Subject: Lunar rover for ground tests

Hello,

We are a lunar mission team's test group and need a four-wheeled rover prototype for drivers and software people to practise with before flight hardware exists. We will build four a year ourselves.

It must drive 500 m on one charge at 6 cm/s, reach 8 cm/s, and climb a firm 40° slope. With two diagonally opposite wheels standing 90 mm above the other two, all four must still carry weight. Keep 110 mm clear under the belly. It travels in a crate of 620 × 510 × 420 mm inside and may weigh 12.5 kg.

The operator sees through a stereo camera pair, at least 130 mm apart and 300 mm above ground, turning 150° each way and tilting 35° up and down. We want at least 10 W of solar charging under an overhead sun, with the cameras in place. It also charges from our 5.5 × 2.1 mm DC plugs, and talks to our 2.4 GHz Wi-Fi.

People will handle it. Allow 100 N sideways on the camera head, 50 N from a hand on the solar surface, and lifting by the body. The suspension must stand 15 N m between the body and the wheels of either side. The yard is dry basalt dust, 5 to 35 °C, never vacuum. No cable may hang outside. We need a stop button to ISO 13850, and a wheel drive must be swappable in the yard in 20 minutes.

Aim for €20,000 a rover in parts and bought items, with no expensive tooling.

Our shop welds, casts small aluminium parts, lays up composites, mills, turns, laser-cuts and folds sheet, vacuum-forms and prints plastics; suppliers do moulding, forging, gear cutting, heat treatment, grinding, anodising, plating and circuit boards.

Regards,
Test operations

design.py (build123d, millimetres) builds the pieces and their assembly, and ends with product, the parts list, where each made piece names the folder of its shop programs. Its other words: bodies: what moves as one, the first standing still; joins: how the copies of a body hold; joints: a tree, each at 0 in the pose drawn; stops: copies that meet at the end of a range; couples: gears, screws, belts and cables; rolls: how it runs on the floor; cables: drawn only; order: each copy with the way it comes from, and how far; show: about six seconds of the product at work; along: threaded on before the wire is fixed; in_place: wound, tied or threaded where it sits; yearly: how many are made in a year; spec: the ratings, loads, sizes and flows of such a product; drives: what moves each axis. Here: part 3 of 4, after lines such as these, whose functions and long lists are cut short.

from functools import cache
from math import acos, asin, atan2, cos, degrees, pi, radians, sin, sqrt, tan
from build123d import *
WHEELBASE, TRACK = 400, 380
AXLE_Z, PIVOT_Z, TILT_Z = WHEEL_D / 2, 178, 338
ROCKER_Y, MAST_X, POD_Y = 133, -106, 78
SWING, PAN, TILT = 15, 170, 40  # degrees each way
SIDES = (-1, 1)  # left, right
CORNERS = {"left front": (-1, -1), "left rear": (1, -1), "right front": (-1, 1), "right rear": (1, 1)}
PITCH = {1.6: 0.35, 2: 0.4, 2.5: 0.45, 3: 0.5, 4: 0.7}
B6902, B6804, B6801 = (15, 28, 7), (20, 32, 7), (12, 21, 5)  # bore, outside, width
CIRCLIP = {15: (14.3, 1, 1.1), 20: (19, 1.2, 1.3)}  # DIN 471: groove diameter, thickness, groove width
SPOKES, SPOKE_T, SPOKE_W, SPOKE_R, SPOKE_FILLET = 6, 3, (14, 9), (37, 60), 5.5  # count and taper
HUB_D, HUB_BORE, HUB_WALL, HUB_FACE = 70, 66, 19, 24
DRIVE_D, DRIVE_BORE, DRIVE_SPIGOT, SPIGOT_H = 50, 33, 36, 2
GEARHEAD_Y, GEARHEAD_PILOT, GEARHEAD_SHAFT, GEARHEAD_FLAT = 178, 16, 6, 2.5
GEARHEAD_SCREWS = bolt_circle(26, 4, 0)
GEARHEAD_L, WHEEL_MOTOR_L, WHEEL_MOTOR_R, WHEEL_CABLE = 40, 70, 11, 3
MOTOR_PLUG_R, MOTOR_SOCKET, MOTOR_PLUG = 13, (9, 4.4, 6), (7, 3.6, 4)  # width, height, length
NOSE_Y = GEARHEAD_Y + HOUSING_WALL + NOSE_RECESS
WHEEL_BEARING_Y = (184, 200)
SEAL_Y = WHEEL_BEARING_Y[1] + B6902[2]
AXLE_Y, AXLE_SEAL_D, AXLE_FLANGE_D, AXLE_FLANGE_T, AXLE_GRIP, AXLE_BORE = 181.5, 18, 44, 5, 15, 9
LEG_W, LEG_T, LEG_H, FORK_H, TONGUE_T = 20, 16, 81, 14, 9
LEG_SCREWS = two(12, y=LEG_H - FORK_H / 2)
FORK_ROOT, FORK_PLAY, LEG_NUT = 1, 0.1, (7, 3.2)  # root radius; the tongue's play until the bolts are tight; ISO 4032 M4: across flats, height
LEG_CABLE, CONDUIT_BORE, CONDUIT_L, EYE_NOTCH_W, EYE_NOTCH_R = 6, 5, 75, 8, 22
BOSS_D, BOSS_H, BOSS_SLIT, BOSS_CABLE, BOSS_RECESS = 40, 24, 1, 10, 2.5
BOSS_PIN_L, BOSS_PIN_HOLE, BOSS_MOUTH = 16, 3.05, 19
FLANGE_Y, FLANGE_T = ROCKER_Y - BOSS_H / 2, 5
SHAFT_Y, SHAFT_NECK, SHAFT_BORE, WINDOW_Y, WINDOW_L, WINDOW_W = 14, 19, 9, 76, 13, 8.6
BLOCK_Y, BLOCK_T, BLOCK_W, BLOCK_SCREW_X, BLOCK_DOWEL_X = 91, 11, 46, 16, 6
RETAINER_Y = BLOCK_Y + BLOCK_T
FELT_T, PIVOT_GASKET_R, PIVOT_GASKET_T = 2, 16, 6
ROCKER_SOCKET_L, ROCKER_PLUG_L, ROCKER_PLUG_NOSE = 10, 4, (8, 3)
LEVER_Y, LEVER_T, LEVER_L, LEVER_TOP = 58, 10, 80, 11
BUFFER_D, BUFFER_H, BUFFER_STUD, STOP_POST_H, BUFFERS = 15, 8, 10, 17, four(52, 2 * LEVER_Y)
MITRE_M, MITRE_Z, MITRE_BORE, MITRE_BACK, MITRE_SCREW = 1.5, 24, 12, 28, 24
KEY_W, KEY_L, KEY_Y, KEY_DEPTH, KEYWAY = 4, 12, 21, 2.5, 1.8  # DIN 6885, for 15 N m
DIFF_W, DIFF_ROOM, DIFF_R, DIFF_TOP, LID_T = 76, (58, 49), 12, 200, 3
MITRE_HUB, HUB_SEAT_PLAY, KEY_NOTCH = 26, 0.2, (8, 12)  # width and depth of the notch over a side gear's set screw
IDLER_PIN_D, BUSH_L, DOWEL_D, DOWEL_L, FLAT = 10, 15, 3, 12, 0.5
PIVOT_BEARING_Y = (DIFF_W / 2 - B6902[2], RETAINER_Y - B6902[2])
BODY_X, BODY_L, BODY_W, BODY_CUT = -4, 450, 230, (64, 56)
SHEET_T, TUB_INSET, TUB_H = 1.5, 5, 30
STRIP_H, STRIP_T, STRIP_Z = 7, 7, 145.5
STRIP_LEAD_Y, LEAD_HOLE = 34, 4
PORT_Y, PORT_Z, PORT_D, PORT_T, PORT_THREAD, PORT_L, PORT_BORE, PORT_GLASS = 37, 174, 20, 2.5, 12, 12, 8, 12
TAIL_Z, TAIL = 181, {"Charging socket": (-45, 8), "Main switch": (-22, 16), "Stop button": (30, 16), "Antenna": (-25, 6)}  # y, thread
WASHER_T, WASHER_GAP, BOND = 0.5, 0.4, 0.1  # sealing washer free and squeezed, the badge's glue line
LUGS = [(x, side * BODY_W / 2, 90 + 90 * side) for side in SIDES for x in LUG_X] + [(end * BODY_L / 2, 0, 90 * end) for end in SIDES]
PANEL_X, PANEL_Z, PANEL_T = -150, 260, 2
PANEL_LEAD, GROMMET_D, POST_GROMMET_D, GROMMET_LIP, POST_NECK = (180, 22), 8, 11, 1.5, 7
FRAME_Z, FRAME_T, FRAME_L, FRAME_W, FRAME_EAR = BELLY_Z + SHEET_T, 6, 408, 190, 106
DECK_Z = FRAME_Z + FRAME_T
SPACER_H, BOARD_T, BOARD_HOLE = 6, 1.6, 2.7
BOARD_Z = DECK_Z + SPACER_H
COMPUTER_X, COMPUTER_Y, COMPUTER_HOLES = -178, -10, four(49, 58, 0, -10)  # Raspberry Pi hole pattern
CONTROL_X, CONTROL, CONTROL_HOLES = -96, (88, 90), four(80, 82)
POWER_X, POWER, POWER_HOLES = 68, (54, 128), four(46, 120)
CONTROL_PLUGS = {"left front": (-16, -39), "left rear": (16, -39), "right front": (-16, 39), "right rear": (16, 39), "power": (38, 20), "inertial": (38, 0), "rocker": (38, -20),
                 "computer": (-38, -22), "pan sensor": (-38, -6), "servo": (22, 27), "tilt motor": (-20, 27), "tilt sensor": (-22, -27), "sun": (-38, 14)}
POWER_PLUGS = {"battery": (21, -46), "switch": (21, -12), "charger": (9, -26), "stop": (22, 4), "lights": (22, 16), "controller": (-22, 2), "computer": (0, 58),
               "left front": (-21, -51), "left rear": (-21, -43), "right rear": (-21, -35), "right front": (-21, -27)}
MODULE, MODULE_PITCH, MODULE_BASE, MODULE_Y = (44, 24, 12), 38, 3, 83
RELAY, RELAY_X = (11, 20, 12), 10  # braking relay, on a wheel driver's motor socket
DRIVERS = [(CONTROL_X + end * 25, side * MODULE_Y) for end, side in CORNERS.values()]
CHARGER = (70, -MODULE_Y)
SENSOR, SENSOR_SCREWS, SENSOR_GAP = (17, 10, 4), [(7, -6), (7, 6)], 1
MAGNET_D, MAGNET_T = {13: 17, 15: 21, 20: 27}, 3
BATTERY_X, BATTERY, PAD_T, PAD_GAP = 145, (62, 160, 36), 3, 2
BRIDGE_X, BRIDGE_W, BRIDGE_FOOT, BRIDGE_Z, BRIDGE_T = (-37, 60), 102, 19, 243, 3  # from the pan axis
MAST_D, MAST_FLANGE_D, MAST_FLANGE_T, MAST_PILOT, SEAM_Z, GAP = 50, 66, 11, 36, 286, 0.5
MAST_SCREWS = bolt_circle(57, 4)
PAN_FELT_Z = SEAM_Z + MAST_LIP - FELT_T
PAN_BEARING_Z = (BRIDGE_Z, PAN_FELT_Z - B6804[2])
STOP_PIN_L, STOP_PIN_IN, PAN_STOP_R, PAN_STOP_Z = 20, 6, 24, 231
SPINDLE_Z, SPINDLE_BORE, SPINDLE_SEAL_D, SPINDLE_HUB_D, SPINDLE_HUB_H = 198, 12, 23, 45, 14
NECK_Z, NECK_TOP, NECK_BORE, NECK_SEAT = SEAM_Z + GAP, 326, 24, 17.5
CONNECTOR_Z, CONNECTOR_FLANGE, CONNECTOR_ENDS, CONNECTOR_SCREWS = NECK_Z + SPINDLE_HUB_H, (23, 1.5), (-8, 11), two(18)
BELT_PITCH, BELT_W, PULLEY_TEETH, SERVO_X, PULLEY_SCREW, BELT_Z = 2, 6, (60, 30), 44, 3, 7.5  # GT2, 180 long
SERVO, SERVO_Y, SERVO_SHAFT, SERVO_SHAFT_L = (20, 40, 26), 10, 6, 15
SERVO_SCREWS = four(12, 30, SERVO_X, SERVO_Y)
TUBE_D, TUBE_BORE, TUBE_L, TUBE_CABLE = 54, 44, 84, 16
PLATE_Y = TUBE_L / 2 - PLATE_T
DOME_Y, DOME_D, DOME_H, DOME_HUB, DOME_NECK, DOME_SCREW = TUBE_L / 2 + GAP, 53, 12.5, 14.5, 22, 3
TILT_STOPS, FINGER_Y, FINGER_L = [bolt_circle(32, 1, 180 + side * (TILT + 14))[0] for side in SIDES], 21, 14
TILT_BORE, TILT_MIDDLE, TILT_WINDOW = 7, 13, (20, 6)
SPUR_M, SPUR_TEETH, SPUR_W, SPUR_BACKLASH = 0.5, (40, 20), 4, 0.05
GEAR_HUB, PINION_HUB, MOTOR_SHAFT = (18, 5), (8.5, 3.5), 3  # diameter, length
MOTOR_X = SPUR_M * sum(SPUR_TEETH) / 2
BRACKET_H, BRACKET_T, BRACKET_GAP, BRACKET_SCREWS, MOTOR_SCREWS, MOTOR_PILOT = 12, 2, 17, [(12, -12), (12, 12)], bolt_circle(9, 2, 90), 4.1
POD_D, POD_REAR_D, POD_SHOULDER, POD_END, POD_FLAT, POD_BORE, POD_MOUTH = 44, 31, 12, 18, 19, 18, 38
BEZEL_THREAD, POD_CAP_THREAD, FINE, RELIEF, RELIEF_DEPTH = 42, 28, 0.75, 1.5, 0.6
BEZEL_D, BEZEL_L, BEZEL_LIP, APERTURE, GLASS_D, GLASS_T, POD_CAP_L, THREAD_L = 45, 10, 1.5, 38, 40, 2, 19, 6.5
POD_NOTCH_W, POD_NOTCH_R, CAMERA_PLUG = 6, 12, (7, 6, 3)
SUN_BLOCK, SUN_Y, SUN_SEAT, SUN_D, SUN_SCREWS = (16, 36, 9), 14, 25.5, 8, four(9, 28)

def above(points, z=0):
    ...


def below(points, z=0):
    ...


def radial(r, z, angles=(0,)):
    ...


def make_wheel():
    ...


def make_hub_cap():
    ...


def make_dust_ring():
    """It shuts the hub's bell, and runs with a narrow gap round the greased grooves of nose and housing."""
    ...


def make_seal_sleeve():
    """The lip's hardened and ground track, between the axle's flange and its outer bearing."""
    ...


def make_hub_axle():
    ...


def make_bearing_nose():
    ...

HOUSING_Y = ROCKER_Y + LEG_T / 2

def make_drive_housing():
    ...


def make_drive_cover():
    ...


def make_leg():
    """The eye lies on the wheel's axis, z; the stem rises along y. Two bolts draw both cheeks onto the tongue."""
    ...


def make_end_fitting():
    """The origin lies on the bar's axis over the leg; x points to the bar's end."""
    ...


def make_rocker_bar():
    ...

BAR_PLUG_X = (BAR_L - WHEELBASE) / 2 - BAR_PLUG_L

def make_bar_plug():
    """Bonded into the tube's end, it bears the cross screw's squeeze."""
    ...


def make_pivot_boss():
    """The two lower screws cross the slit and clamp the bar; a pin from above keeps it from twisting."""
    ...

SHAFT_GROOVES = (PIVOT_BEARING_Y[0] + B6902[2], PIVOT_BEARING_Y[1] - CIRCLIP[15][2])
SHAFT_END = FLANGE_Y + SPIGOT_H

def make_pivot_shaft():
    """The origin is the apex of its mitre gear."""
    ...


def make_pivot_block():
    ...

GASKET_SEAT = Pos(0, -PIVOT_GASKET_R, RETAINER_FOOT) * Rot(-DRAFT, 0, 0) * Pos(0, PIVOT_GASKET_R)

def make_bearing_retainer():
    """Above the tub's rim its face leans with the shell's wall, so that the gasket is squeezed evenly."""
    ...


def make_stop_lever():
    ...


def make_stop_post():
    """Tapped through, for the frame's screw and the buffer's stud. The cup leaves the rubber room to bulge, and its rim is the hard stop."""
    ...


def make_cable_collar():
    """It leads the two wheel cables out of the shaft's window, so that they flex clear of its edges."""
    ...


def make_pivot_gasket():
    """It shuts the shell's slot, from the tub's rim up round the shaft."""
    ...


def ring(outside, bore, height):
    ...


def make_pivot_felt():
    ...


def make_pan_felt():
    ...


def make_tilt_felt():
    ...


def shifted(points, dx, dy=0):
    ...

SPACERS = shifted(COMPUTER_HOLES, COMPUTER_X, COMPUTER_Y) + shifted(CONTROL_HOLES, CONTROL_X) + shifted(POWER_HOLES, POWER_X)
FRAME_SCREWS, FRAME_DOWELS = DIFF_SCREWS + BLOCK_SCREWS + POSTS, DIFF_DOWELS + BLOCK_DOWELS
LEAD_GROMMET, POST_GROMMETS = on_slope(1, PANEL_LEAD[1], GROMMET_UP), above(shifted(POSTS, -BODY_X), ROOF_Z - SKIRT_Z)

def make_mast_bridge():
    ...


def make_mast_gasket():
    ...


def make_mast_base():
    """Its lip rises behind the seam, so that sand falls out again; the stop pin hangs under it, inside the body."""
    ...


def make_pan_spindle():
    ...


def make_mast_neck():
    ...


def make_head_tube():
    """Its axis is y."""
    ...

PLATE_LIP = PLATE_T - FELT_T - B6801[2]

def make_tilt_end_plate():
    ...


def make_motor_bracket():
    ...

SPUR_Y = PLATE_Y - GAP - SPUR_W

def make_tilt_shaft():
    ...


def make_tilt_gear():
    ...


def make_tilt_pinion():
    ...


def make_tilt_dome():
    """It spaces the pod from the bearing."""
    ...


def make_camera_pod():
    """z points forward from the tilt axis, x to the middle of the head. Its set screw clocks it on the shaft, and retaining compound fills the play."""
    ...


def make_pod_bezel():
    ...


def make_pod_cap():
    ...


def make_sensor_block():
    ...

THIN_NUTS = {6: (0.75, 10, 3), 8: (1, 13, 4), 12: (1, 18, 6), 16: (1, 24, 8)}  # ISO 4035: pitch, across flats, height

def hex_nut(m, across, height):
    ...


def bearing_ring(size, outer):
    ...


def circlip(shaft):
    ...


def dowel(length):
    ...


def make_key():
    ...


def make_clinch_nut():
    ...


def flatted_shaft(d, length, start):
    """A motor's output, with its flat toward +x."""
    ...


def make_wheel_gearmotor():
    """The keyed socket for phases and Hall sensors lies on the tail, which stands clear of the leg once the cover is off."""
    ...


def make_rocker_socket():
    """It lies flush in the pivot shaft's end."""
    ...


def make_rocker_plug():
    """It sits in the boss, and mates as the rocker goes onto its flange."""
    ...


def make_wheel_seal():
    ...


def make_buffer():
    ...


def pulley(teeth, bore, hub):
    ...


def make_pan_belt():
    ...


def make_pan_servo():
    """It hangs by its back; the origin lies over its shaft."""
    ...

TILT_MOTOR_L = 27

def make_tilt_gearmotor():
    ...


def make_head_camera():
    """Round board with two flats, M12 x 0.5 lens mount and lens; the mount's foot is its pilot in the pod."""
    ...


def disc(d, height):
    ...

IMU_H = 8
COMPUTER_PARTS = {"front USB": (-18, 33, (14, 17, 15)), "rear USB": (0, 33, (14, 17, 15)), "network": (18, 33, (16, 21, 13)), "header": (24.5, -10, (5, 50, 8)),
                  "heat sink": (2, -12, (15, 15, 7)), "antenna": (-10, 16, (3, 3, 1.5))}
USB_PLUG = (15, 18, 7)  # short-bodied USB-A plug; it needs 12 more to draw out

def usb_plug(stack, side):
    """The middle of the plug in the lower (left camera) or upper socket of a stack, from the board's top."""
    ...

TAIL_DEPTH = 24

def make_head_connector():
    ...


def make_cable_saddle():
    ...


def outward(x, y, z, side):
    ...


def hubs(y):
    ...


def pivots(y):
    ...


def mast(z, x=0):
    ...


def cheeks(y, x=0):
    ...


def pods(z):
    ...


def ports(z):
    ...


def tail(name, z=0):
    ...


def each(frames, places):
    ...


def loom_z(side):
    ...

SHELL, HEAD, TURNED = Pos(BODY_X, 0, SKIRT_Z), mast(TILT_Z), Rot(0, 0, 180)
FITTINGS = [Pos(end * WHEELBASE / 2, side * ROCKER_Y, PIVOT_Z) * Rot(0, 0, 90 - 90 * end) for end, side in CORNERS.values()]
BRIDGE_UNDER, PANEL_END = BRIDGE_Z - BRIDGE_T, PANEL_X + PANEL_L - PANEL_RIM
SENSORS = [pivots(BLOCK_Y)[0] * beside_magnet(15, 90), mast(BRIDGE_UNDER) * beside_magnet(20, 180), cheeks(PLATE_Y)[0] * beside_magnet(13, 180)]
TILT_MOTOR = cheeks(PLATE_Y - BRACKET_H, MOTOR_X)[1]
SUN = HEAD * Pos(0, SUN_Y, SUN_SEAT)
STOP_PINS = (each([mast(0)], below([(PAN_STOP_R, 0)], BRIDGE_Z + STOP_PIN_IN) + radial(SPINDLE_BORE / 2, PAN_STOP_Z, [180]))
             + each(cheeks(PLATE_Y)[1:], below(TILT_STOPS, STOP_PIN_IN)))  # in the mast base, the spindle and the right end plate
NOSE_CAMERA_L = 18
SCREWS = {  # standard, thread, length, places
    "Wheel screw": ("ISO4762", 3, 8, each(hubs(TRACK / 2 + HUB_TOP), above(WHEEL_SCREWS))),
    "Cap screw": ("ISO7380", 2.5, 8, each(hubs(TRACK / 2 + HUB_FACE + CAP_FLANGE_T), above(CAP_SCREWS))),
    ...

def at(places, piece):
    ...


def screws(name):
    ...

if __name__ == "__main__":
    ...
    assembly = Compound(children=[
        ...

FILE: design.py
        *at(above(FRAME_DOWELS, FRAME_Z + GAP), dowel(DOWEL_L)),  # Dowel
        *at(pivots(0), make_pivot_shaft()),  # Pivot shaft
        *at(each(pivots(KEY_Y), radial(MITRE_BORE / 2 - KEY_DEPTH, 0, [90])), make_key()),  # Key
        *at(pivots(BLOCK_Y), make_pivot_block()),  # Pivot block
        *at(pivots(RETAINER_Y), make_bearing_retainer()),  # Bearing retainer
        *at(pivots(RETAINER_Y + GAP), make_pivot_felt()),  # Pivot felt
        *at([p for y in PIVOT_BEARING_Y for p in pivots(y)], bearing_ring(B6902, False)),  # Pivot bearing inner
        *at([p for y in PIVOT_BEARING_Y for p in pivots(y)], bearing_ring(B6902, True)),  # Pivot bearing outer
        *at(pivots(SHAFT_GROOVES[0]) + pivots(PIVOT_BEARING_Y[1] - CIRCLIP[15][1]), circlip(15)),  # Pivot circlip
        *at(pivots(LEVER_Y), make_stop_lever()),  # Stop lever
        *at(above(BUFFERS, DECK_Z), make_stop_post()),  # Stop post
        *at(above(BUFFERS, DECK_Z + STOP_POST_H), make_buffer()),  # Buffer
        *at(pivots(WINDOW_Y), make_cable_collar()),  # Cable collar
        *at(pivots(SHAFT_END), make_rocker_socket()),  # Rocker socket
        *at(pivots(SHAFT_END), make_rocker_plug()),  # Rocker plug
        *at(each(pivots(RETAINER_Y), [GASKET_SEAT]), make_pivot_gasket()),  # Pivot gasket
        pivots(BLOCK_Y - GAP - MAGNET_T)[0] * ring(MAGNET_D[15], 15, MAGNET_T),  # Rocker magnet-1
        *at(pivots(FLANGE_Y), make_pivot_boss()),  # Pivot boss
        *at([Pos(0, side * ROCKER_Y, PIVOT_Z) * Rot(0, 0, 90 + 90 * side) for side in SIDES], make_rocker_bar()),  # Rocker bar
        *at(each(pivots(ROCKER_Y), radial(BOSS_D / 2 - BOSS_PIN_L, 0, [90])), dowel(BOSS_PIN_L)),  # Boss pin
        *at(each(FITTINGS, radial(BAR_PLUG_X, 0)), make_bar_plug()),  # Bar plug
        *at(FITTINGS, make_end_fitting()),  # End fitting
        *at(hubs(ROCKER_Y), make_leg()),  # Leg
        *at(each(hubs(ROCKER_Y - LEG_T / 2), below(LEG_SCREWS)), hex_nut(4, *LEG_NUT)),  # Leg nut
        *at(each(hubs(ROCKER_Y), radial(EYE_NOTCH_R, 0, [90])), ring(LEG_CABLE - 0.1, CONDUIT_BORE, CONDUIT_L)),  # Cable bush
        *at(hubs(ROCKER_Y - LEG_T / 2), make_drive_cover()),  # Drive cover
        *at(hubs(HOUSING_Y), make_drive_housing()),  # Drive housing
        *at(hubs(GEARHEAD_Y), make_wheel_gearmotor()),  # Wheel gearmotor
        *at(hubs(GEARHEAD_Y), flatted_shaft(GEARHEAD_SHAFT, 19, SPIGOT_H)),  # Wheel gearmotor shaft
        *at(hubs(NOSE_Y), make_bearing_nose()),  # Bearing nose
        *at([p for y in WHEEL_BEARING_Y for p in hubs(y)], bearing_ring(B6902, False)),  # Wheel bearing inner
        *at([p for y in WHEEL_BEARING_Y for p in hubs(y)], bearing_ring(B6902, True)),  # Wheel bearing outer
        *at(hubs(SEAL_Y), make_wheel_seal()),  # Wheel seal
        *at(hubs(AXLE_Y), make_hub_axle()),  # Hub axle
        *at(hubs(SEAL_Y), make_seal_sleeve()),  # Seal sleeve
        *at(hubs(WHEEL_BEARING_Y[0] - CIRCLIP[15][1]), circlip(15)),  # Axle circlip
        *at(hubs(TRACK / 2), make_wheel()),  # Wheel
        *at(hubs((TRACK - SPOKE_T) / 2), make_dust_ring()),  # Dust ring
        *at(hubs(TRACK / 2 + HUB_FACE), make_hub_cap()),  # Hub cap
        mast(DECK_Z) * make_mast_bridge(),  # Mast bridge-1
        *at(below(shifted(MAST_SCREWS, MAST_X), BRIDGE_UNDER), make_clinch_nut()),  # Clinch nut
        mast(BRIDGE_Z) * make_mast_base(),  # Mast base-1
        mast(BRIDGE_Z) * make_mast_gasket(),  # Mast gasket-1
        mast(CONNECTOR_Z) * make_head_connector(),  # Head connector-1
        *at([outward(MAST_X + BRIDGE_X[1] - 8, BRIDGE_W / 2, loom_z(side), side) for side in SIDES], make_cable_saddle()),  # Cable saddle
        *at([mast(z) for z in PAN_BEARING_Z], bearing_ring(B6804, False)),  # Pan bearing inner
        *at([mast(z) for z in PAN_BEARING_Z], bearing_ring(B6804, True)),  # Pan bearing outer
        mast(PAN_FELT_Z) * make_pan_felt(),  # Pan felt-1
        mast(SPINDLE_Z) * make_pan_spindle(),  # Pan spindle-1
        mast(BRIDGE_Z - CIRCLIP[20][1]) * circlip(20),  # Pan circlip-1
        mast(BRIDGE_UNDER - GAP - MAGNET_T) * ring(MAGNET_D[20], 20, MAGNET_T),  # Pan magnet-1
        mast(SPINDLE_Z) * TURNED * pulley(PULLEY_TEETH[0], B6804[0], 30),  # Spindle pulley-1
        mast(SPINDLE_Z, SERVO_X) * pulley(PULLEY_TEETH[1], SERVO_SHAFT, 16),  # Servo pulley-1
        mast(SPINDLE_Z + BELT_Z) * make_pan_belt(),  # Pan belt-1
        mast(BRIDGE_UNDER, SERVO_X) * make_pan_servo(),  # Pan servo-1
        mast(BRIDGE_UNDER, SERVO_X) * Rot(180, 0, 0) * flatted_shaft(SERVO_SHAFT, SERVO[2] + SERVO_SHAFT_L, SERVO[2]),  # Pan servo shaft-1
        *at(STOP_PINS, dowel(STOP_PIN_L)),  # Stop pin
        cheeks(FINGER_Y)[1] * radial(TILT_BORE / 2, 0, [180])[0] * dowel(FINGER_L),  # Tilt stop finger-1
        mast(NECK_Z) * make_mast_neck(),  # Mast neck-1
        HEAD * make_head_tube(),  # Head tube-1
        SUN * make_sensor_block(),  # Sensor block-1
        SUN * disc(SUN_D - 0.1, SUN_BLOCK[2] - GAP),  # Sun sensor-1
        *at(cheeks(PLATE_Y), make_tilt_end_plate()),  # Tilt end plate
        *at(cheeks(PLATE_Y + PLATE_LIP), bearing_ring(B6801, False)),  # Tilt bearing inner
        *at(cheeks(PLATE_Y + PLATE_LIP), bearing_ring(B6801, True)),  # Tilt bearing outer
        *at(cheeks(TUBE_L / 2 - FELT_T), make_tilt_felt()),  # Tilt felt
        cheeks(PLATE_Y - BRACKET_H)[1] * make_motor_bracket(),  # Motor bracket-1
        TILT_MOTOR * make_tilt_gearmotor(),  # Tilt gearmotor-1
        TILT_MOTOR * TURNED * flatted_shaft(MOTOR_SHAFT, BRACKET_H - GAP, 0.7),  # Tilt gearmotor shaft-1
        cheeks(SPUR_Y, MOTOR_X)[1] * make_tilt_pinion(),  # Tilt pinion-1
        cheeks(SPUR_Y)[1] * make_tilt_gear(),  # Tilt gear-1
        cheeks(0)[1] * make_tilt_shaft(),  # Tilt shaft-1
        cheeks(PLATE_Y - GAP - MAGNET_T)[0] * ring(MAGNET_D[13], 13, MAGNET_T),  # Tilt magnet-1
        *at(cheeks(DOME_Y), make_tilt_dome()),  # Tilt dome
        *at(pods(0), make_camera_pod()),  # Camera pod
        *at(pods(POD_SHOULDER), make_pod_bezel()),  # Pod bezel
        *at(pods(POD_SHOULDER + BEZEL_L - BEZEL_LIP - GLASS_T), disc(GLASS_D, GLASS_T)),  # Pod window
        *at(pods(-POD_SHOULDER), make_pod_cap()),  # Pod cap
        *at(pods(-POD_END), make_head_camera()),  # Head camera
        *screws("Wheel screw"),  # Wheel screw
        *screws("Cap screw"),  # Cap screw
        *screws("Nose screw"),  # Nose screw
        *screws("Gearhead screw"),  # Gearhead screw
        *screws("Axle set screw"),  # Axle set screw
        *screws("Cover screw"),  # Cover screw
        *screws("Leg screw"),  # Leg screw
        *screws("Bar screw"),  # Bar screw
        *screws("Boss screw"),  # Boss screw
        *screws("Retainer screw"),  # Retainer screw
        *screws("Lever screw"),  # Lever screw
        *screws("Gear set screw"),  # Gear set screw
        *screws("Idler set screw"),  # Idler set screw
        *screws("Frame screw"),  # Frame screw
        *screws("Stop post screw"),  # Stop post screw
        *screws("Plug screw"),  # Plug screw
        *screws("Connector screw"),  # Connector screw
        *screws("Lid screw"),  # Lid screw
        *screws("Inertial unit screw"),  # Inertial unit screw
        *screws("Board screw"),  # Board screw
        *screws("Module screw"),  # Module screw
        *screws("Strap screw"),  # Strap screw
        *screws("Tub screw"),  # Tub screw
        *screws("Shell screw"),  # Shell screw
        *screws("Panel screw"),  # Panel screw
        *screws("Bridge screw"),  # Bridge screw
        *screws("Mast screw"),  # Mast screw
        *screws("Servo screw"),  # Servo screw
        *screws("Sensor screw"),  # Sensor screw
        *screws("Pan sensor screw"),  # Pan sensor screw
        *screws("Pulley set screw"),  # Pulley set screw
        *screws("Neck screw"),  # Neck screw
        *screws("Saddle screw"),  # Saddle screw
        *screws("End plate screw"),  # End plate screw
        *screws("Bracket screw"),  # Bracket screw
        *screws("Motor screw"),  # Motor screw
        *screws("Tilt gear set screw"),  # Tilt gear set screw
        *screws("Pinion set screw"),  # Pinion set screw
        *screws("Dome set screw"),  # Dome set screw
        *screws("Pod set screw"),  # Pod set screw
        *screws("Camera screw"),  # Camera screw
        *screws("Block screw"),  # Block screw
    ])


# Copies, steps of assembly and cable runs

UP, DOWN, FORE, AFT, LEFT, RIGHT = (0, 0, 1), (0, 0, -1), (-1, 0, 0), (1, 0, 0), (0, -1, 0), (0, 1, 0)


def nth(k, *names):
    return [f"{name}-{k}" for name in names]


def several(name, count, k=1):
    """The k-th set of so many copies."""
    return [f"{name}-{(k - 1) * count + i + 1}" for i in range(count)]

def axis_of(place):
    return tuple(Plane(place).z_dir)


def put(copies, way=None, travel=60):
    step = {"put": [copies] if isinstance(copies, str) else copies}
    return {**step, "from": way, "travel": travel} if way else step


def drive_in(name, count=None, k=1):
    """Steps for a set of screws, each along its own axis."""
    *_, length, places = SCREWS[name]
    ways = {}
    for copy in several(name, count or len(places), k):
        ways.setdefault(tuple(round(v, 6) for v in axis_of(places[int(copy.rpartition("-")[2]) - 1])), []).append(copy)
    return [put(copies, way, length + 25) for way, copies in ways.items()]


def unit(name, steps, way, travel):
    """Built aside, then put in."""
    return [{"group": name, "steps": steps}, put("@" + name, way, travel)]


def bearing(name, k):
    return nth(k, name + " bearing inner", name + " bearing outer")


def drive_steps(k, side):
    """A hub drive goes on and comes off as one unit, by the four screws of its cover and the plug under it."""
    out, inward = (0, side, 0), (0, -side, 0)
    # The axle is pressed in against a tube that reaches through the empty inboard seat to the outboard bearing's inner ring.
    # The inboard bearing follows under a punch on both its rings, while a stepped nest backs the nose's flange and the axle's end.
    hub = [put(f"Bearing nose-{k}"), put(bearing("Wheel", k + 4), out), put(f"Wheel seal-{k}", out),
           *unit(f"axle {k}", [put(f"Hub axle-{k}"), put(f"Seal sleeve-{k}", inward)], out, 60), put(bearing("Wheel", k), inward), put(f"Axle circlip-{k}", inward)]
    drive = [put(f"Drive housing-{k}"), put(nth(k, "Wheel gearmotor", "Wheel gearmotor shaft"), inward, 80), *drive_in("Gearhead screw", 4, k), *unit(f"hub {k}", hub, out, 40), *drive_in("Nose screw", 4, k),
             *drive_in("Axle set screw", 1, k), *drive_in("Plug screw", 1, k)]
    return [*unit(f"drive {k}", drive, out, 60), put(f"Drive cover-{k}", inward), *drive_in("Cover screw", 4, k)]


def rocker_steps(k, side):
    """A rocker is wired and tested on the bench: each cable is hooked down through its end fitting before bush and leg go over it."""
    inward = (0, -side, 0)
    steps, drives = [put(f"Pivot boss-{k}"), put(f"Rocker bar-{k}", AFT, 250), put(f"Boss pin-{k}", UP), put(f"Rocker plug-{k}", inward)], []
    for n, end in enumerate((FORE, AFT), 2 * k - 1):
        steps += [put(f"Bar plug-{n}", end), put(f"End fitting-{n}", end), *drive_in("Bar screw", 1, n), put(f"Cable bush-{n}", DOWN), put(f"Leg-{n}", DOWN, 90),
                  *drive_in("Leg screw", 2, n), put(several("Leg nut", 2, n), inward, 20)]
        drives += drive_steps(n, side)
    return unit(f"rocker {k}", steps, (0, side, 0), 60) + drive_in("Boss screw", 4, k) + drives


def differential_steps():
    """The side gears are backed into their seats while the idlers go in, each one threaded on the pin as that is pushed along."""
    steps = [put("Differential housing-1"), *[{"put": [f"Mitre gear-{k}"], "path": [[0, -side * 10, 0], [0, 0, 50]]} for k, side in enumerate(SIDES, 1)]]
    backed = {f"Mitre gear-{k}": [0, side * 4.4, 0] for k, side in enumerate(SIDES, 1)}
    for k, end in enumerate((FORE, AFT), 1):
        steps += [{"group": f"idler {k}", "steps": [put(f"Mitre gear-{k + 2}"), put(f"Idler bush-{k}", end)]}, {**put(f"@idler {k}", UP), "aside": backed}]
    return unit("differential", steps + [put("Idler pin-1", FORE, 90), *drive_in("Idler set screw")], UP, 40)


def pivot_steps(k, side):
    out, inward = (0, side, 0), (0, -side, 0)
    sensor = [put("Rocker magnet-1", inward, 100), put("Angle sensor-1", inward, 100), *drive_in("Sensor screw", 2, 1)] if side < 0 else []
    return unit(f"pivot {k}", [
        put(f"Pivot block-{k}"), put(bearing("Pivot", k + 2), out), *unit(f"retainer {k}", [put(f"Bearing retainer-{k}"), put(f"Pivot felt-{k}", inward)], out, 30), *drive_in("Retainer screw", 4, k),
        put(f"Pivot gasket-{k}", out), put(f"Pivot shaft-{k}", out, 120), put(f"Rocker socket-{k}", out), put(f"Pivot circlip-{k + 2}", inward, 100), *sensor, put(f"Cable collar-{k}", inward, 90),
        put(f"Stop lever-{k}", inward), *drive_in("Lever screw", 1, k), put(f"Pivot circlip-{k}", inward), put(bearing("Pivot", k), inward), put(f"Key-{k}", UP)], out, 120)


def wheel_steps(k, side):
    return [*unit(f"wheel {k}", [put(f"Wheel-{k}"), put(f"Dust ring-{k}", (0, -side, 0))], (0, side, 0), 90), *drive_in("Wheel screw", 6, k),
            put(f"Hub cap-{k}", (0, side, 0)), *drive_in("Cap screw", 3, k)]


def cable(d, *route, finish="black rubber"):
    """A cable through corner points, bent at three diameters; a body's name holds for the points after it."""
    body, corners = "chassis", []
    for item in route:
        if isinstance(item, str):
            body = item
        else:
            corners.append((body, Vector(item)))
    ways = [(b - a).normalized() for (_, a), (_, b) in zip(corners, corners[1:])]
    through = [[*corners[0], ways[0]]]
    for (body, p), before, after in zip(corners[1:], ways, ways[1:]):
        reach = 3 * d * tan(radians(before.get_angle(after)) / 2)
        through += [[body, p - before * reach, before], [body, p + after * reach, after]] if reach > 1 else [[body, p, (before + after).normalized()]]
    through.append([*corners[-1], ways[-1]])
    return {"d": d, "finish": finish, "through": [[body, [round(v, 2) for v in p], [round(v, 3) for v in way]] for body, p, way in through]}


def over(a, b, z, *between):
    """Up from a, across at height z, and down to b."""
    return [a, (*a[:2], z), *((*p, z) for p in between), (*b[:2], z), b]


def power(name):
    return (POWER_X + POWER_PLUGS[name][0], POWER_PLUGS[name][1], BOARD_Z + BOARD_T)


def control(name):
    return (CONTROL_X + CONTROL_PLUGS[name][0], CONTROL_PLUGS[name][1], BOARD_Z + BOARD_T)


def computer(x, y, z=0):
    return (COMPUTER_X + x, COMPUTER_Y + y, BOARD_Z + BOARD_T + z)


def header(y):
    x, _, size = COMPUTER_PARTS["header"]
    return computer(x, y, size[2])


def usb(stack, side, z):
    """Down from height z, and into the back of a plug."""
    x, y, low = computer(*usb_plug(stack, side))
    y += USB_PLUG[1] / 2
    return [(x, y + 7 - 2 * side, z), (x, y + 7 - 2 * side, low), (x, y, low)]


def terminal(module, dx, dy=0):
    return (module[0] + dx, module[1] + dy, DECK_Z + MODULE[2])


def raised(point, z):
    return (*point[:2], z)


def from_tail(name, z):
    """From the back of a fitting in the tail, up over the battery."""
    x, y, low = tail(name, -TAIL_DEPTH).position
    return [(x, y, low), (x - 12, y, low), (x - 12, y, z)]


def wheel_cables():
    for (name, (end, side)), driver in zip(CORNERS.items(), DRIVERS):
        x, y, lane, rocker = end * WHEELBASE / 2, side * ROCKER_Y, end * 2, name.split()[0] + " rocker"
        low, high, far = AXLE_Z + MOTOR_PLUG_R, PIVOT_Z + 3.7, side * (ROCKER_Y + 3.7)
        window, plug, feed = (lane, side * (WINDOW_Y - 2)), terminal(driver, RELAY_X), terminal(driver, -RELAY_X, 5)
        plug = raised(plug, plug[2] + RELAY[2])
        yield cable(WHEEL_CABLE, rocker, (x, side * (GEARHEAD_Y - WHEEL_MOTOR_L + MOTOR_SOCKET[2] + MOTOR_PLUG[2]), low), (x, y, low), (x, y, high), (x - end * 30, y, high),
                    (end * 40, far, PIVOT_Z), (lane, far, PIVOT_Z), (lane, side * (SHAFT_END + ROCKER_PLUG_L), PIVOT_Z))
        yield cable(WHEEL_CABLE, rocker, (lane, side * (SHAFT_END - ROCKER_SOCKET_L), PIVOT_Z), (*window, PIVOT_Z), "chassis", (*window, 213 + 3 * end), raised(plug, 205 - 4 * end), plug)
        lane = side * (62 - 3 * end)
        yield cable(3, *over(power(name), terminal(driver, -10), loom_z(side) + 2 * end, (power(name)[0] - 14, lane), (driver[0] - 10, lane)), finish="red rubber")
        yield cable(2.5, *over(control(name), terminal(driver, 0), 178), finish="grey rubber")
        yield cable(1.5, feed, raised(feed, feed[2] + 6), raised(terminal(driver, RELAY_X - RELAY[0] / 2, 5), feed[2] + 6), finish="red rubber")  # to the braking relay's coil


def head_lead(pin, above_plug, below_socket, **finish):
    """Its lower half hangs free through the spindle, and twists there as the head pans."""
    low, high = ((MAST_X + pin[0], pin[1], CONNECTOR_Z + z) for z in CONNECTOR_ENDS)
    yield cable(1.5, *above_plug, "head", high, **finish)
    yield cable(1.5, "head", low, "chassis", raised(low, below_socket[0][2]), *below_socket, **finish)


def head_cables():
    def onto(name, z):
        return [raised(control(name), z), control(name)]
    for side in SIDES:
        plug, notch = POD_END + BOARD_T + 2, POD_NOTCH_R - 1
        way = [(plug, CAMERA_PLUG[0] / 2), (plug, notch), (POD_END - 4, notch), (7, 8), (0, 8), (0, POD_Y - 1.5)]  # behind the tilt axis, inward from the lens's axis
        yield from head_lead((-2.5, side * 1.5), ["cameras", *((MAST_X + x, side * (POD_Y - y), TILT_Z) for x, y in way)], usb("rear USB", side, 186))
    y = PLATE_Y - BRACKET_H - TILT_MOTOR_L
    yield from head_lead((3, 0), ["head", (MAST_X + MOTOR_X, y, TILT_Z), (MAST_X + MOTOR_X, y - 8, TILT_Z), (MAST_X + 8, y - 8, TILT_Z - 14), (MAST_X + 3, 0, TILT_Z - 14)], onto("tilt motor", 180), finish="red rubber")
    x, y = MAST_X - 13, SENSOR[2] - PLATE_Y
    yield from head_lead((0.5, -3), ["head", (x, y, TILT_Z), (x, y + 10, TILT_Z), (MAST_X, -3.5, TILT_Z - 16)], onto("tilt sensor", 177), finish="grey rubber")
    yield from head_lead((0.5, 3), ["head", (MAST_X, SUN_Y, TILT_Z + SUN_SEAT), (MAST_X, SUN_Y, TILT_Z + 16), (x, SUN_Y, TILT_Z + 6), (x, SUN_Y, TILT_Z - 6), (MAST_X, 3.5, TILT_Z - 16)],
                         onto("sun", 174), finish="grey rubber")


def body_cables():
    pack, strip = (BATTERY_X - BATTERY[0] / 2, -30, DECK_Z + 28), BODY_X + BODY_L / 2 - TUB_INSET
    yield cable(4, pack, raised(power("battery"), pack[2]), power("battery"), finish="red rubber")
    yield cable(3.5, *from_tail("Main switch", 204), raised(power("switch"), 204), power("switch"), finish="red rubber")
    yield cable(2.5, *from_tail("Stop button", 200), raised(power("stop"), 200), power("stop"), finish="yellow rubber")
    yield cable(3, *from_tail("Charging socket", 200), raised(terminal(CHARGER, 10), 200), terminal(CHARGER, 10))
    outside, inside = (tuple((SHELL * LEAD_GROMMET * Pos(0, 0, z)).position) for z in (10, -18))
    yield cable(3, (*PANEL_LEAD, PANEL_Z), (*PANEL_LEAD, PANEL_Z - 13), outside, inside, (125, -62, 208), raised(terminal(CHARGER, -10), 208), terminal(CHARGER, -10))
    yield cable(3, *over(terminal(CHARGER, 0), power("charger"), 178), finish="red rubber")
    yield cable(2, (strip, STRIP_LEAD_Y, STRIP_Z), (strip - 11, STRIP_LEAD_Y, STRIP_Z), (strip - 11, STRIP_LEAD_Y, 160), (strip - 27, STRIP_LEAD_Y, 160), (strip - 27, STRIP_LEAD_Y, 194), raised(power("lights"), 194), power("lights"))
    foot, bend = (tuple(tail("Antenna", -TAIL_DEPTH - z).position) for z in (0, 9))
    yield cable(2, foot, bend, (150, -25, 194), (120, 10, 228), (80, 56, 228), (-30, 58, 232), (-135, 58, 232), (-172, 40, 206), raised(computer(-10, 16), 190), computer(-10, 16))
    yield cable(3, *over(power("controller"), control("power"), 214, (20, 22)), finish="grey rubber")
    yield cable(3, power("computer"), raised(power("computer"), 220), (20, 34, 220), (-42, 34, 220), (-48, 37, 192), (-150, 37, 192), raised(header(10), 192), header(10), finish="red rubber")
    yield cable(2, *over(control("computer"), header(-22), 176), finish="grey rubber")
    yield cable(2, (0, 0, DIFF_TOP + LID_T + IMU_H), (0, 0, 222), (-44, 0, 222), (-44, 0, 170), raised(control("inertial"), 170), control("inertial"), finish="grey rubber")
    rocker, pan = (tuple((place * Pos(SENSOR[1] / 2, 0, -SENSOR[2])).position) for place in SENSORS[:2])
    yield cable(1.5, rocker, (0, rocker[1] + 7, rocker[2]), (-20, rocker[1] + 10, 199), (-43, -60, 199), (-43, -30, 190), raised(control("rocker"), 184), control("rocker"), finish="grey rubber")
    pan = (pan[0] - SENSOR[1] / 2, pan[1], pan[2] + SENSOR[2] / 2)
    yield cable(1.5, pan, raised(control("pan sensor"), pan[2]), control("pan sensor"), finish="grey rubber")
    servo = (MAST_X + SERVO_X, SERVO_Y + 14, BRIDGE_UNDER - SERVO[2])
    yield cable(2.5, servo, raised(servo, 200), raised(control("servo"), 180), control("servo"))
    for side, port in zip(SIDES, ports(GAP - NOSE_CAMERA_L)):
        back, way = tuple(port.position), usb("front USB", side, port.position.Z)
        yield cable(1.5, back, (way[0][0], *back[1:]), *way)


def made(material, finish, *names, **more):
    return {name: {"folder": name.lower().replace(" ", "_"), "material": material, "finish": finish, **more} for name in names}


def bought(name, finish, grams, **more):
    return {"bought": name, "finish": finish, "grams": grams, **more}


def threads(d, z0, z1, points=((0, 0),), male=False, pitch=None):
    return [{"male": male, "d": d, "pitch": pitch or PITCH[d], "from": [x, y, z0], "to": [x, y, z1]} for x, y in points]


def hinge(name, on, moves, where, axis, span=None, **more):
    return {"name": name, "type": "hinge", "on": on, "moves": moves, "at": where, "axis": axis, **({"range": [-span, span]} if span else {}), **more}


AL, HARD_AL, SHEET_AL, SATIN = "aluminium 6061-T6", "aluminium 7075-T6", "aluminium 5052-H32", "aluminium"
WHEEL_MOTOR = "brushless gear motor 12 V 10 W, 22 mm with Hall sensors, on a 32 mm planetary gearhead 369:1, 4.5 N m continuous, 6.5 N m peak"
PAN_SERVO = "multi-turn bus servo 12 V 4 W, 0.3 N m rated, 1 N m stall"
TILT_GEARMOTOR = "micro gear motor 12 V 1 W, 12 mm, 1000:1, 0.2 N m"
THROUGH_WALL = {**TAIL, "Bezel": (PORT_Y, PORT_THREAD)}
TAIL_PARTS = {"Charging socket": ("DC panel socket 5.5 x 2.1, 24 V 5 A, M8", "black plastic", 5), "Main switch": ("latching push switch 12 V 15 A, M16", "stainless steel", 18),
              "Stop button": ("latching emergency stop button 16 mm, mushroom 30, normally closed, 24 V 1 A", "red plastic", 16), "Antenna": ("stub antenna 2.4 GHz, bulkhead M6", "black plastic", 8)}

product = {
    "name": "Four-wheeled lunar rover prototype",
    "yearly": 4,
    "pieces": {
        **made(HARD_AL, SATIN, "Wheel", "Hub axle", "Stop lever"),
        **made(AL, SATIN, "Hub cap", "Bearing nose", "Drive housing", "Drive cover", "Leg", "End fitting", "Rocker bar", "Pivot boss", "Pivot block", "Bearing retainer", "Differential housing", "Frame",
               "Panel post", "Mast base", "Pan spindle", "Mast neck", "Head tube", "Tilt end plate", "Motor bracket", "Tilt shaft", "Tilt dome", "Sensor block", "Stop post", "Bar plug", "Dust ring"),
        **made(AL, SATIN, "Nose bezel", threads=threads(PORT_THREAD, -2, -PORT_L, male=True, pitch=1)),
        **made(AL, SATIN, "Camera pod", threads=[t for d, s in ((BEZEL_THREAD, 1), (POD_CAP_THREAD, -1)) for t in threads(d, s * (POD_SHOULDER + RELIEF), s * POD_END, male=True, pitch=FINE)]),
        **made(AL, SATIN, "Pod bezel", threads=threads(BEZEL_THREAD, 0, THREAD_L, pitch=FINE)),
        **made(AL, SATIN, "Pod cap", threads=threads(POD_CAP_THREAD, 0, -THREAD_L, pitch=FINE)),
        **made(SHEET_AL, SATIN, "Mast bridge", "Differential lid", "Battery tray", "Battery strap", "Panel frame"),
        **made(SHEET_AL, "black paint", "Tub"),
        **made("stainless steel 303", "stainless steel", "Idler pin", "Tilt pinion"),
        **made("stainless steel 420", "stainless steel", "Pivot shaft", "Seal sleeve"),
        **made("brass C360", "brass", "Tilt gear"),
        **made("ABS", "#26262e paint", "Shell"),
        **made("ABS", "black plastic", "Shell lug", "Cable collar", "Lead duct"),
        **made("ABS", "yellow plastic", "Button plate"),
        **made("acrylic", "#2f4fc8 plastic", "Badge"),
        **made("felt", "grey felt", "Pivot felt", "Pan felt", "Tilt felt", "Battery liner", "Battery cheek"),
        **made("foam", "black foam", "Battery pad", "Pivot gasket", "Mast gasket"),
        **made("FR4", "green plastic", "Power board", "Controller board"),
        **made("FR4", "white plastic", "Panel board"),
        **{name: {"bought": f"{standard} M{m}x{length}", "finish": "stainless steel"} for name, (standard, m, length, _) in SCREWS.items()},
        **{f"{name} bearing {part}": {"bought": f"BEARING {number}"} for name, number in (("Wheel", 6902), ("Pivot", 6902), ("Pan", 6804), ("Tilt", 6801)) for part in ("inner", "outer")},
        **{f"{name} circlip": bought(f"circlip DIN 471 {d} x {CIRCLIP[d][1]}", "blackened steel", 1, material="spring steel", flexible=True) for name, d in (("Axle", 15), ("Pivot", 15), ("Pan", 20))},
        **{f"{name} magnet": bought(f"diametric ring magnet {MAGNET_D[d]} x {d} x {MAGNET_T}", "nickel", grams) for name, d, grams in (("Rocker", 15, 4), ("Pan", 20, 6), ("Tilt", 13, 2))},
        **{name: bought(*TAIL_PARTS[name], threads=threads(m, 0, -PORT_L, male=True, pitch=THIN_NUTS[m][0])) for name, (_, m) in TAIL.items()},
        **{f"{name} nut": {"bought": f"ISO4035 M{m}x{THIN_NUTS[m][0]}"} for name, (_, m) in THROUGH_WALL.items()},
        **{f"{name} washer": bought(f"sealing washer M{m} x {WASHER_T}", "black rubber", 0.1, material="rubber EPDM") for name, (_, m) in THROUGH_WALL.items()},
        "Dowel": {"bought": f"ISO2338 {DOWEL_D}x{DOWEL_L}"},
        "Boss pin": bought(f"hardened dowel pin ISO 8734 {DOWEL_D} x {BOSS_PIN_L}", "steel", 0.9, material="bearing steel 100Cr6"),
        "Stop pin": bought(f"hardened dowel pin ISO 8734 {DOWEL_D} x {STOP_PIN_L}", "steel", 1.1, material="bearing steel 100Cr6"),
        "Tilt stop finger": bought(f"hardened dowel pin ISO 8734 {DOWEL_D} x {FINGER_L}", "steel", 0.8, material="bearing steel 100Cr6"),
        "Leg nut": {"bought": "ISO4032 M4", "finish": "stainless steel"},
        "Insert": {"bought": "INSERT M3x6"},
        "Clinch nut": {"bought": "CLINCH M3"},
        "Key": bought("parallel key DIN 6885 A 4 x 4 x 12", "steel", 1.4, material="steel C45"),
        "Board spacer": bought("hexagon spacer M2.5 x 6, male and female", "brass", 1, threads=threads(2.5, 0, -5, male=True) + threads(2.5, SPACER_H, 1.5)),
        "Wheel gearmotor": bought(WHEEL_MOTOR, "blackened steel", 250, threads=threads(3, 0, -6, GEARHEAD_SCREWS)),
        "Wheel gearmotor shaft": bought(WHEEL_MOTOR, "steel", 3.6),
        "Pan servo": bought(PAN_SERVO, "black plastic", 45, threads=threads(2.5, 0, -6, shifted(SERVO_SCREWS, -SERVO_X))),
        "Pan servo shaft": bought(PAN_SERVO, "steel", 3.4),
        "Tilt gearmotor": bought(TILT_GEARMOTOR, "steel", 10, threads=threads(1.6, 0, -3, MOTOR_SCREWS)),
        "Tilt gearmotor shaft": bought(TILT_GEARMOTOR, "steel", 0.5),
        "Wheel seal": bought("shaft lip seal 18 x 28 x 4", "black rubber", 2, material="rubber FKM"),
        "Mitre gear": bought("mitre gear, module 1.5, 24 teeth, bore 12 with keyway", "steel", 52, material="steel C45",
                             threads=[{"male": False, "d": 4, "pitch": 0.7, "from": [0, MITRE_HUB / 2, MITRE_SCREW], "to": [0, MITRE_BORE / 2 + KEYWAY, MITRE_SCREW]}]),
        "Idler bush": bought("self-lubricating flanged bronze bush 10 x 12 x 15", "bronze", 5, material="phosphor bronze"),
        "Buffer": bought("rubber buffer 15 x 8, 70 Shore A, with stud M4 x 10", "black rubber", 4, material="rubber", threads=threads(4, 0, -BUFFER_STUD, male=True)),
        **{name: bought(f"GT2 pulley, {teeth} teeth, bore {bore}", "aluminium", grams, threads=[{"male": False, "d": 3, "pitch": 0.5, "from": [hub / 2, 0, PULLEY_SCREW], "to": [bore / 2, 0, PULLEY_SCREW]}])
           for name, teeth, bore, hub, grams in (("Spindle pulley", 60, 20, 30, 26), ("Servo pulley", 30, 6, 16, 9))},
        "Pan belt": bought("GT2 timing belt 180 x 6", "black rubber", 2, material="rubber"),
        "Angle sensor": bought("off-axis magnetic angle sensor, 12 bit, 5 V, I2C with settable address", "black plastic", 2),
        "Head camera": bought("USB board camera 1080p 5 V with M12 lens", "black plastic", 18),
        "Nose camera": bought("USB camera module 8 mm, 5 V", "black plastic", 3),
        "Sun sensor": bought("quadrant photodiode sun sensor 8 mm, 5 V", "steel", 1),
        "Pod window": bought("neutral density glass filter 40 x 2", "#24242e plastic", 6, material="glass"),
        "Nose window": bought("glass window 12 x 1", "clear", 0.3, material="glass"),
        "Long solar string": bought("laminated solar string, 17 silicon wafers with an insulated tap after the third from each end, 9 V 3 W", "#4b4852 plastic", 20),
        "Short solar string": bought("laminated solar string, 14 silicon wafers, 7.4 V 2.5 W", "#4b4852 plastic", 16),
        "Battery": bought("lithium polymer battery 11.1 V 10 Ah with protection board and thermistor", "blue plastic", 720),
        "Computer": bought("single-board computer with Wi-Fi, 5 V 5 W", "green plastic", 50),
        "Wheel driver": bought("brushless motor driver module 12 V 3 A, Hall inputs, current limit set to 1 A", "black plastic", 22),
        "Braking relay": bought("plug-in relay board for an 8-core motor lead, two changeover contacts 5 A, 12 V coil 0.14 W", "black plastic", 6),
        "Charger": bought("MPPT charger module, two inputs up to 36 V, 12.6 V 2 A out", "black plastic", 24),
        "Inertial unit": bought("inertial and temperature sensor module, 5 V", "black plastic", 6),
        "Light strip": bought("blue LED strip in a silicone diffuser, 12 V 5 W", "#cfe0ff plastic", 60, material="silicone"),
        "Shell gasket": bought("self-adhesive soft polyurethane foam tape 4 x 3, 10 kPa at 40%", "black foam", 3, material="foam"),
        "Cable bush": bought("nylon tube 6 x 5", "white plastic", 0.7, material="PA6"),
        "Rocker socket": bought("keyed 16-way miniature round socket 10 mm, 2 A a way", "black plastic", 1.5),
        "Rocker plug": bought("keyed 16-way miniature round plug 10 mm, 2 A a way", "black plastic", 1),
        "Cable saddle": bought("self-adhesive nylon wire saddle 18 x 18", "white plastic", 1, material="PA6"),
        "Head connector": bought("keyed 19-way connector 12 mm, 1 A a way, flanged socket with plug", "black plastic", 8),  # the mated pair is one piece
        **{f"{name} seam": bought("polyurethane seam sealant", "black rubber", 0.1, material="rubber") for name in ("End", "Side")},
        "Post grommet": bought("rubber grommet 11 x 7", "black rubber", 0.6, material="rubber"),
        "Grommet": bought("rubber grommet 8 x 3", "black rubber", 0.4, material="rubber"),
    },
    "bodies": {
        "chassis": ["Frame-1"],
        **{f"{hand} rocker": nth(k, "Pivot shaft", "Mitre gear", "Key", "Gear set screw", "Stop lever", "Lever screw", "Pivot boss", "Boss pin", "Rocker bar", "Cable collar", "Rocker socket", "Rocker plug")
           + several("Boss screw", 4, k) + magnet
           + [c for n in (k, k + 2) for c in nth(n, "Pivot bearing inner", "Pivot circlip")]
           + [c for name in ("End fitting", "Bar plug", "Bar screw", "Plug screw", "Leg", "Cable bush", "Drive cover", "Drive housing", "Wheel gearmotor", "Bearing nose", "Wheel seal", "Wheel bearing outer") for c in several(name, 2, k)]
           + several("Wheel bearing outer", 2, k + 2) + several("Leg screw", 4, k) + several("Leg nut", 4, k) + [c for name in ("Cover screw", "Gearhead screw", "Nose screw") for c in several(name, 8, k)]
           for k, hand, magnet in ((1, "left", ["Rocker magnet-1"]), (2, "right", []))},
        **{f"{name} wheel": nth(k, "Wheel", "Dust ring", "Hub cap", "Hub axle", "Seal sleeve", "Axle circlip", "Axle set screw", "Wheel gearmotor shaft", "Wheel bearing inner") + nth(k + 4, "Wheel bearing inner") + several("Wheel screw", 6, k) + several("Cap screw", 3, k)
           for k, name in enumerate(CORNERS, 1)},
        **{f"{name} idler": nth(k + 2, "Mitre gear") + nth(k, "Idler bush") for k, name in ((1, "front"), (2, "rear"))},
        "head": nth(1, "Pan spindle", "Pan circlip", "Pan magnet", "Spindle pulley", "Pulley set screw", "Head connector", "Mast neck", "Head tube", "Sensor block", "Sun sensor", "Motor bracket", "Tilt gearmotor") + ["Angle sensor-3"]
        + several("Sensor screw", 2, 2) + several("Stop pin", 4)[1:] + several("Block screw", 4) + several("Neck screw", 3) + several("End plate screw", 4)
        + [c for k in (1, 2) for c in nth(k, "Pan bearing inner", "Connector screw", "Saddle screw", "Tilt end plate", "Tilt bearing outer", "Tilt felt", "Bracket screw", "Motor screw")],
        "pan servo output": ["Pan servo shaft-1", "Servo pulley-1", "Pulley set screw-2"],
        "cameras": nth(1, "Tilt shaft", "Tilt gear", "Tilt gear set screw", "Tilt magnet", "Tilt stop finger") + several("Camera screw", 4)
        + [c for k in (1, 2) for c in nth(k, "Tilt bearing inner", "Tilt dome", "Dome set screw", "Camera pod", "Pod set screw", "Pod bezel", "Pod window", "Pod cap", "Head camera")],
        "tilt motor output": nth(1, "Tilt gearmotor shaft", "Tilt pinion", "Pinion set screw"),
    },
    # Threads in metal are set with medium threadlocker; bearings with both rings pressed have C3 play.
    "joins": [
        *[[f"Wheel bearing {part}-{k + n}", f"{seat}-{k}", "press"] for k in range(1, 5) for n in (0, 4) for part, seat in (("inner", "Hub axle"), ("outer", "Bearing nose"))],
        *[[*nth(k, a, b), "press"] for k in range(1, 5) for a, b in (("Seal sleeve", "Hub axle"), ("Dust ring", "Wheel"))],
        *[join for k in range(1, 5) for join in ([*nth(k, "Wheel seal", "Bearing nose"), "press"], [*nth(k, "Cable bush", "End fitting"), "glue"], [*nth(k, "Braking relay", "Wheel driver"), "glue"], [f"Bar plug-{k}", f"Rocker bar-{(k + 1) // 2}", "glue"])],
        *[join for k in (1, 2) for join in (
            [f"Pivot bearing inner-{k + 2}", f"Pivot shaft-{k}", "press"], [*nth(k, "Boss pin", "Pivot boss"), "press"],
            *[[*nth(k, name, "Pivot shaft"), "glue"] for name in ("Pivot bearing inner", "Cable collar", "Rocker socket")], [*nth(k, "Rocker plug", "Pivot boss"), "glue"], [*nth(k, "Pivot gasket", "Bearing retainer"), "glue"],
            [f"Pivot bearing outer-{k + 2}", f"Pivot block-{k}", "press"],
            [f"Idler bush-{k}", f"Mitre gear-{k + 2}", "press"], [*nth(k, "Pivot felt", "Bearing retainer"), "glue"], [*nth(k, "Pivot boss", "Rocker bar"), "clamp"],
            [f"Pan bearing inner-{k}", "Pan spindle-1", "press"], [f"Pan bearing outer-{k}", "Mast base-1", "press"],
            [f"Tilt bearing inner-{k}", "Tilt shaft-1", "press"], [*nth(k, "Tilt bearing outer", "Tilt end plate"), "press"], [*nth(k, "Tilt felt", "Tilt end plate"), "glue"],
            [f"Stop pin-{k + 2}", "Tilt end plate-2", "press"], [f"Camera pod-{k}", "Tilt shaft-1", "glue"],
            [*nth(k, "Pod window", "Pod bezel"), "glue"], [*nth(k, "Nose window", "Nose bezel"), "glue"], [*nth(k, "Nose camera", "Nose bezel"), "glue"])],
        *[join for k in range(1, len(LUGS) + 1) for join in ([f"Shell lug-{k}", "Shell-1", "glue"], [*nth(k, "Insert", "Shell lug"), "press"])],  # the knurled inserts are melted in
        *[[pin, "Frame-1", "press"] for pin in several("Dowel", len(FRAME_DOWELS))],
        *[[nut, "Mast bridge-1", "press"] for nut in several("Clinch nut", 4)],
        *[[string, "Panel board-1", "solder"] for string in several("Long solar string", 4) + several("Short solar string", 2)],  # soldered at the ends and bedded in silicone
        *[[cheek, wall, "glue"] for cheek, wall in zip(several("Battery cheek", 4), 2 * nth(1, "Battery strap", "Battery tray"))],
        ["Stop pin-1", "Mast base-1", "press"], ["Stop pin-2", "Pan spindle-1", "press"], ["Tilt stop finger-1", "Tilt shaft-1", "press"],
        *[[copy, "Shell-1", "snap"] for copy in ["Grommet-1"] + several("Post grommet", 4)],
        *[[bead, "Tub-1", "glue"] for bead in several("End seam", 4) + several("Side seam", 4)], *[[copy, "Mast bridge-1", "glue"] for copy in ["Mast gasket-1"] + several("Cable saddle", 2)],
        *[[*nth(1, a, b), "glue"] for a, b in (("Light strip", "Tub"), ("Shell gasket", "Tub"), ("Badge", "Shell"), ("Button plate", "Shell"), ("Lead duct", "Shell"), ("Battery pad", "Battery strap"), ("Pan felt", "Mast base"), ("Sun sensor", "Sensor block"),
                                               ("Panel frame", "Panel board"), ("Battery liner", "Battery tray"), ("Rocker magnet", "Pivot shaft"), ("Pan magnet", "Pan spindle"), ("Tilt magnet", "Tilt shaft"))],
    ],
    "joints": [
        *[hinge(f"{hand} rocker", "chassis", f"{hand} rocker", [0, side * BLOCK_Y, PIVOT_Z], RIGHT, SWING, holds_by="load", lifted=True) for hand, side in zip(("left", "right"), SIDES)],
        *[hinge(f"{name} idler", "chassis", f"{name} idler", [end * MITRE_BACK, 0, PIVOT_Z], AFT) for name, end in zip(("front", "rear"), SIDES)],
        *[hinge(f"{name} wheel", name.split()[0] + " rocker", f"{name} wheel", [end * WHEELBASE / 2, side * TRACK / 2, AXLE_Z], LEFT) for name, (end, side) in CORNERS.items()],
        hinge("pan", "chassis", "head", [MAST_X, 0, SEAM_Z], UP, PAN),  # pan and tilt meet their stop pins 3 degrees past the range
        hinge("pan servo", "chassis", "pan servo output", [MAST_X + SERVO_X, 0, BRIDGE_UNDER - SERVO[2]], UP),
        hinge("tilt", "head", "cameras", [MAST_X, 0, TILT_Z], RIGHT, TILT),
        hinge("tilt motor", "head", "tilt motor output", [MAST_X + MOTOR_X, SPUR_Y, TILT_Z], RIGHT),
    ],
    "stops": [{"joint": f"{hand} rocker", "at": end * SWING, "between": [f"Stop lever-{k}", f"Buffer-{2 * k - (end < 0)}"]} for k, hand in ((1, "left"), (2, "right")) for end in SIDES],
    "couples": [
        {"follows": "front idler", "drive": "left rocker", "ratio": -1, "between": ["Mitre gear-3", "Mitre gear-1"]},
        {"follows": "rear idler", "drive": "left rocker", "ratio": 1, "between": ["Mitre gear-4", "Mitre gear-1"]},
        {"follows": "right rocker", "drive": "front idler", "ratio": 1, "between": ["Mitre gear-2", "Mitre gear-3"]},
        {"follows": "pan servo", "drive": "pan", "between": ["Servo pulley-1", "Spindle pulley-1"], "belt": "Pan belt-1"},
        {"follows": "tilt motor", "drive": "tilt", "ratio": -SPUR_TEETH[0] / SPUR_TEETH[1], "between": ["Tilt pinion-1", "Tilt gear-1"]},
    ],
    "drives": [
        *[{"joint": f"{name} wheel", "by": nth(k, "Wheel gearmotor", "Wheel gearmotor shaft"), "rated": 3, "peak": 4.4, "speed": 76}
          for k, name in enumerate(CORNERS, 1)],  # 10 cm/s; 20 mN m an ampere through 369:1 at 60%: 0.7 A rated, 1 A at the driver's limit
        {"joint": "pan", "by": nth(1, "Pan servo", "Pan servo shaft"), "rated": 0.5, "peak": 1.5, "speed": 30},
        {"joint": "tilt", "by": nth(1, "Tilt gearmotor", "Tilt gearmotor shaft"), "rated": 0.3, "peak": 0.4, "speed": 30},  # 0.24 N m at the bridge's limit, through 2:1 at 85%
    ],
    "rolls": {"along": FORE, "wheels": [[f"{name} wheel", f"Wheel-{k}"] for k, name in enumerate(CORNERS, 1)]},  # it also steers by skidding
    # Rails
    #   battery, 11.1 V, 8 A at most: pack, 15 A fuse, main switch; through a 1.1 A fuse it feeds the light strip (0.45 A) and the controller (0.1 A)
    #   motors, 11.1 V, 5.3 A peak: through the relay (8 A) and a soft-start transistor in series, then a 1.5 A fuse to each wheel driver and to the controller
    #     the stop button and the 0.5 s watchdog each open both; the button also clears a latch that only the operator's arm command sets again
    #     the line that holds the relay's coil also holds the four braking relays, by a third core in each wheel driver's feed; a back-driven motor can't keep it alive
    #     a braking relay that drops out parts two phases from the driver and joins them to the third
    #     the controller reads the button and the relay's contact
    #   logic, 5 V, 3 A: step-down converter on the power board, for computer and cameras; the controller makes its own 5 V, 0.1 A, for the sensors
    #   charge, 12.6 V, 2 A: the charger takes the panel (25 V, 0.66 A unshaded; 13 W with the head's shadow at noon) or the tail socket, and joins behind the main fuse through a 3 A fuse
    # Loads
    #   wheel motors (1 A peak) and Hall sensors: one driver each; 8-core PTFE cable, plugged at the motor, the rocker's flange and the braking relay on the driver
    #   pan servo: bus plug of the controller; tilt motor: its H-bridge (0.1 A peak), by a lead through the spindle; both on the motor rail
    #   rocker, pan and tilt sensors, sun sensor, inertial unit: controller inputs, one lead each
    #   head cameras (through tilt shaft and spindle), nose cameras, antenna: computer
    #   the head's harness is made whole: its 19-way plug drops down the neck, and its small plugs pass the tilt shaft's bore before the cameras go in
    #   leads to the shell, panel and head are drawn without their service loops
    "cables": [*wheel_cables(), *head_cables(), *body_cables()],
    "order": [
        put("Frame-1"),
        *differential_steps(),
        put(several("Dowel", 2), DOWN), *drive_in("Frame screw", 4, 1), put(several("Stop post", 4), UP), *drive_in("Stop post screw"), put(several("Buffer", 4), UP),
        *pivot_steps(1, -1), *pivot_steps(2, 1), put(several("Dowel", 6)[2:], DOWN), *drive_in("Frame screw", 4, 2), *drive_in("Gear set screw"),
        put("Differential lid-1", UP), *drive_in("Lid screw"), put("Inertial unit-1", UP), *drive_in("Inertial unit screw"),
        put(several("Board spacer", len(SPACERS)), UP), put(nth(1, "Computer", "Controller board", "Power board"), UP, 80), *drive_in("Board screw"),
        put(several("Wheel driver", 4) + ["Charger-1"], UP), *drive_in("Module screw"), put(several("Braking relay", 4), UP),
        put("Battery tray-1", UP), put("Battery liner-1", UP), put(["Battery cheek-2", "Battery cheek-4"], UP), put("Battery-1", UP),
        *unit("strap", [put("Battery strap-1"), put(["Battery pad-1", "Battery cheek-1", "Battery cheek-3"], DOWN)], UP, 60), *drive_in("Strap screw"),
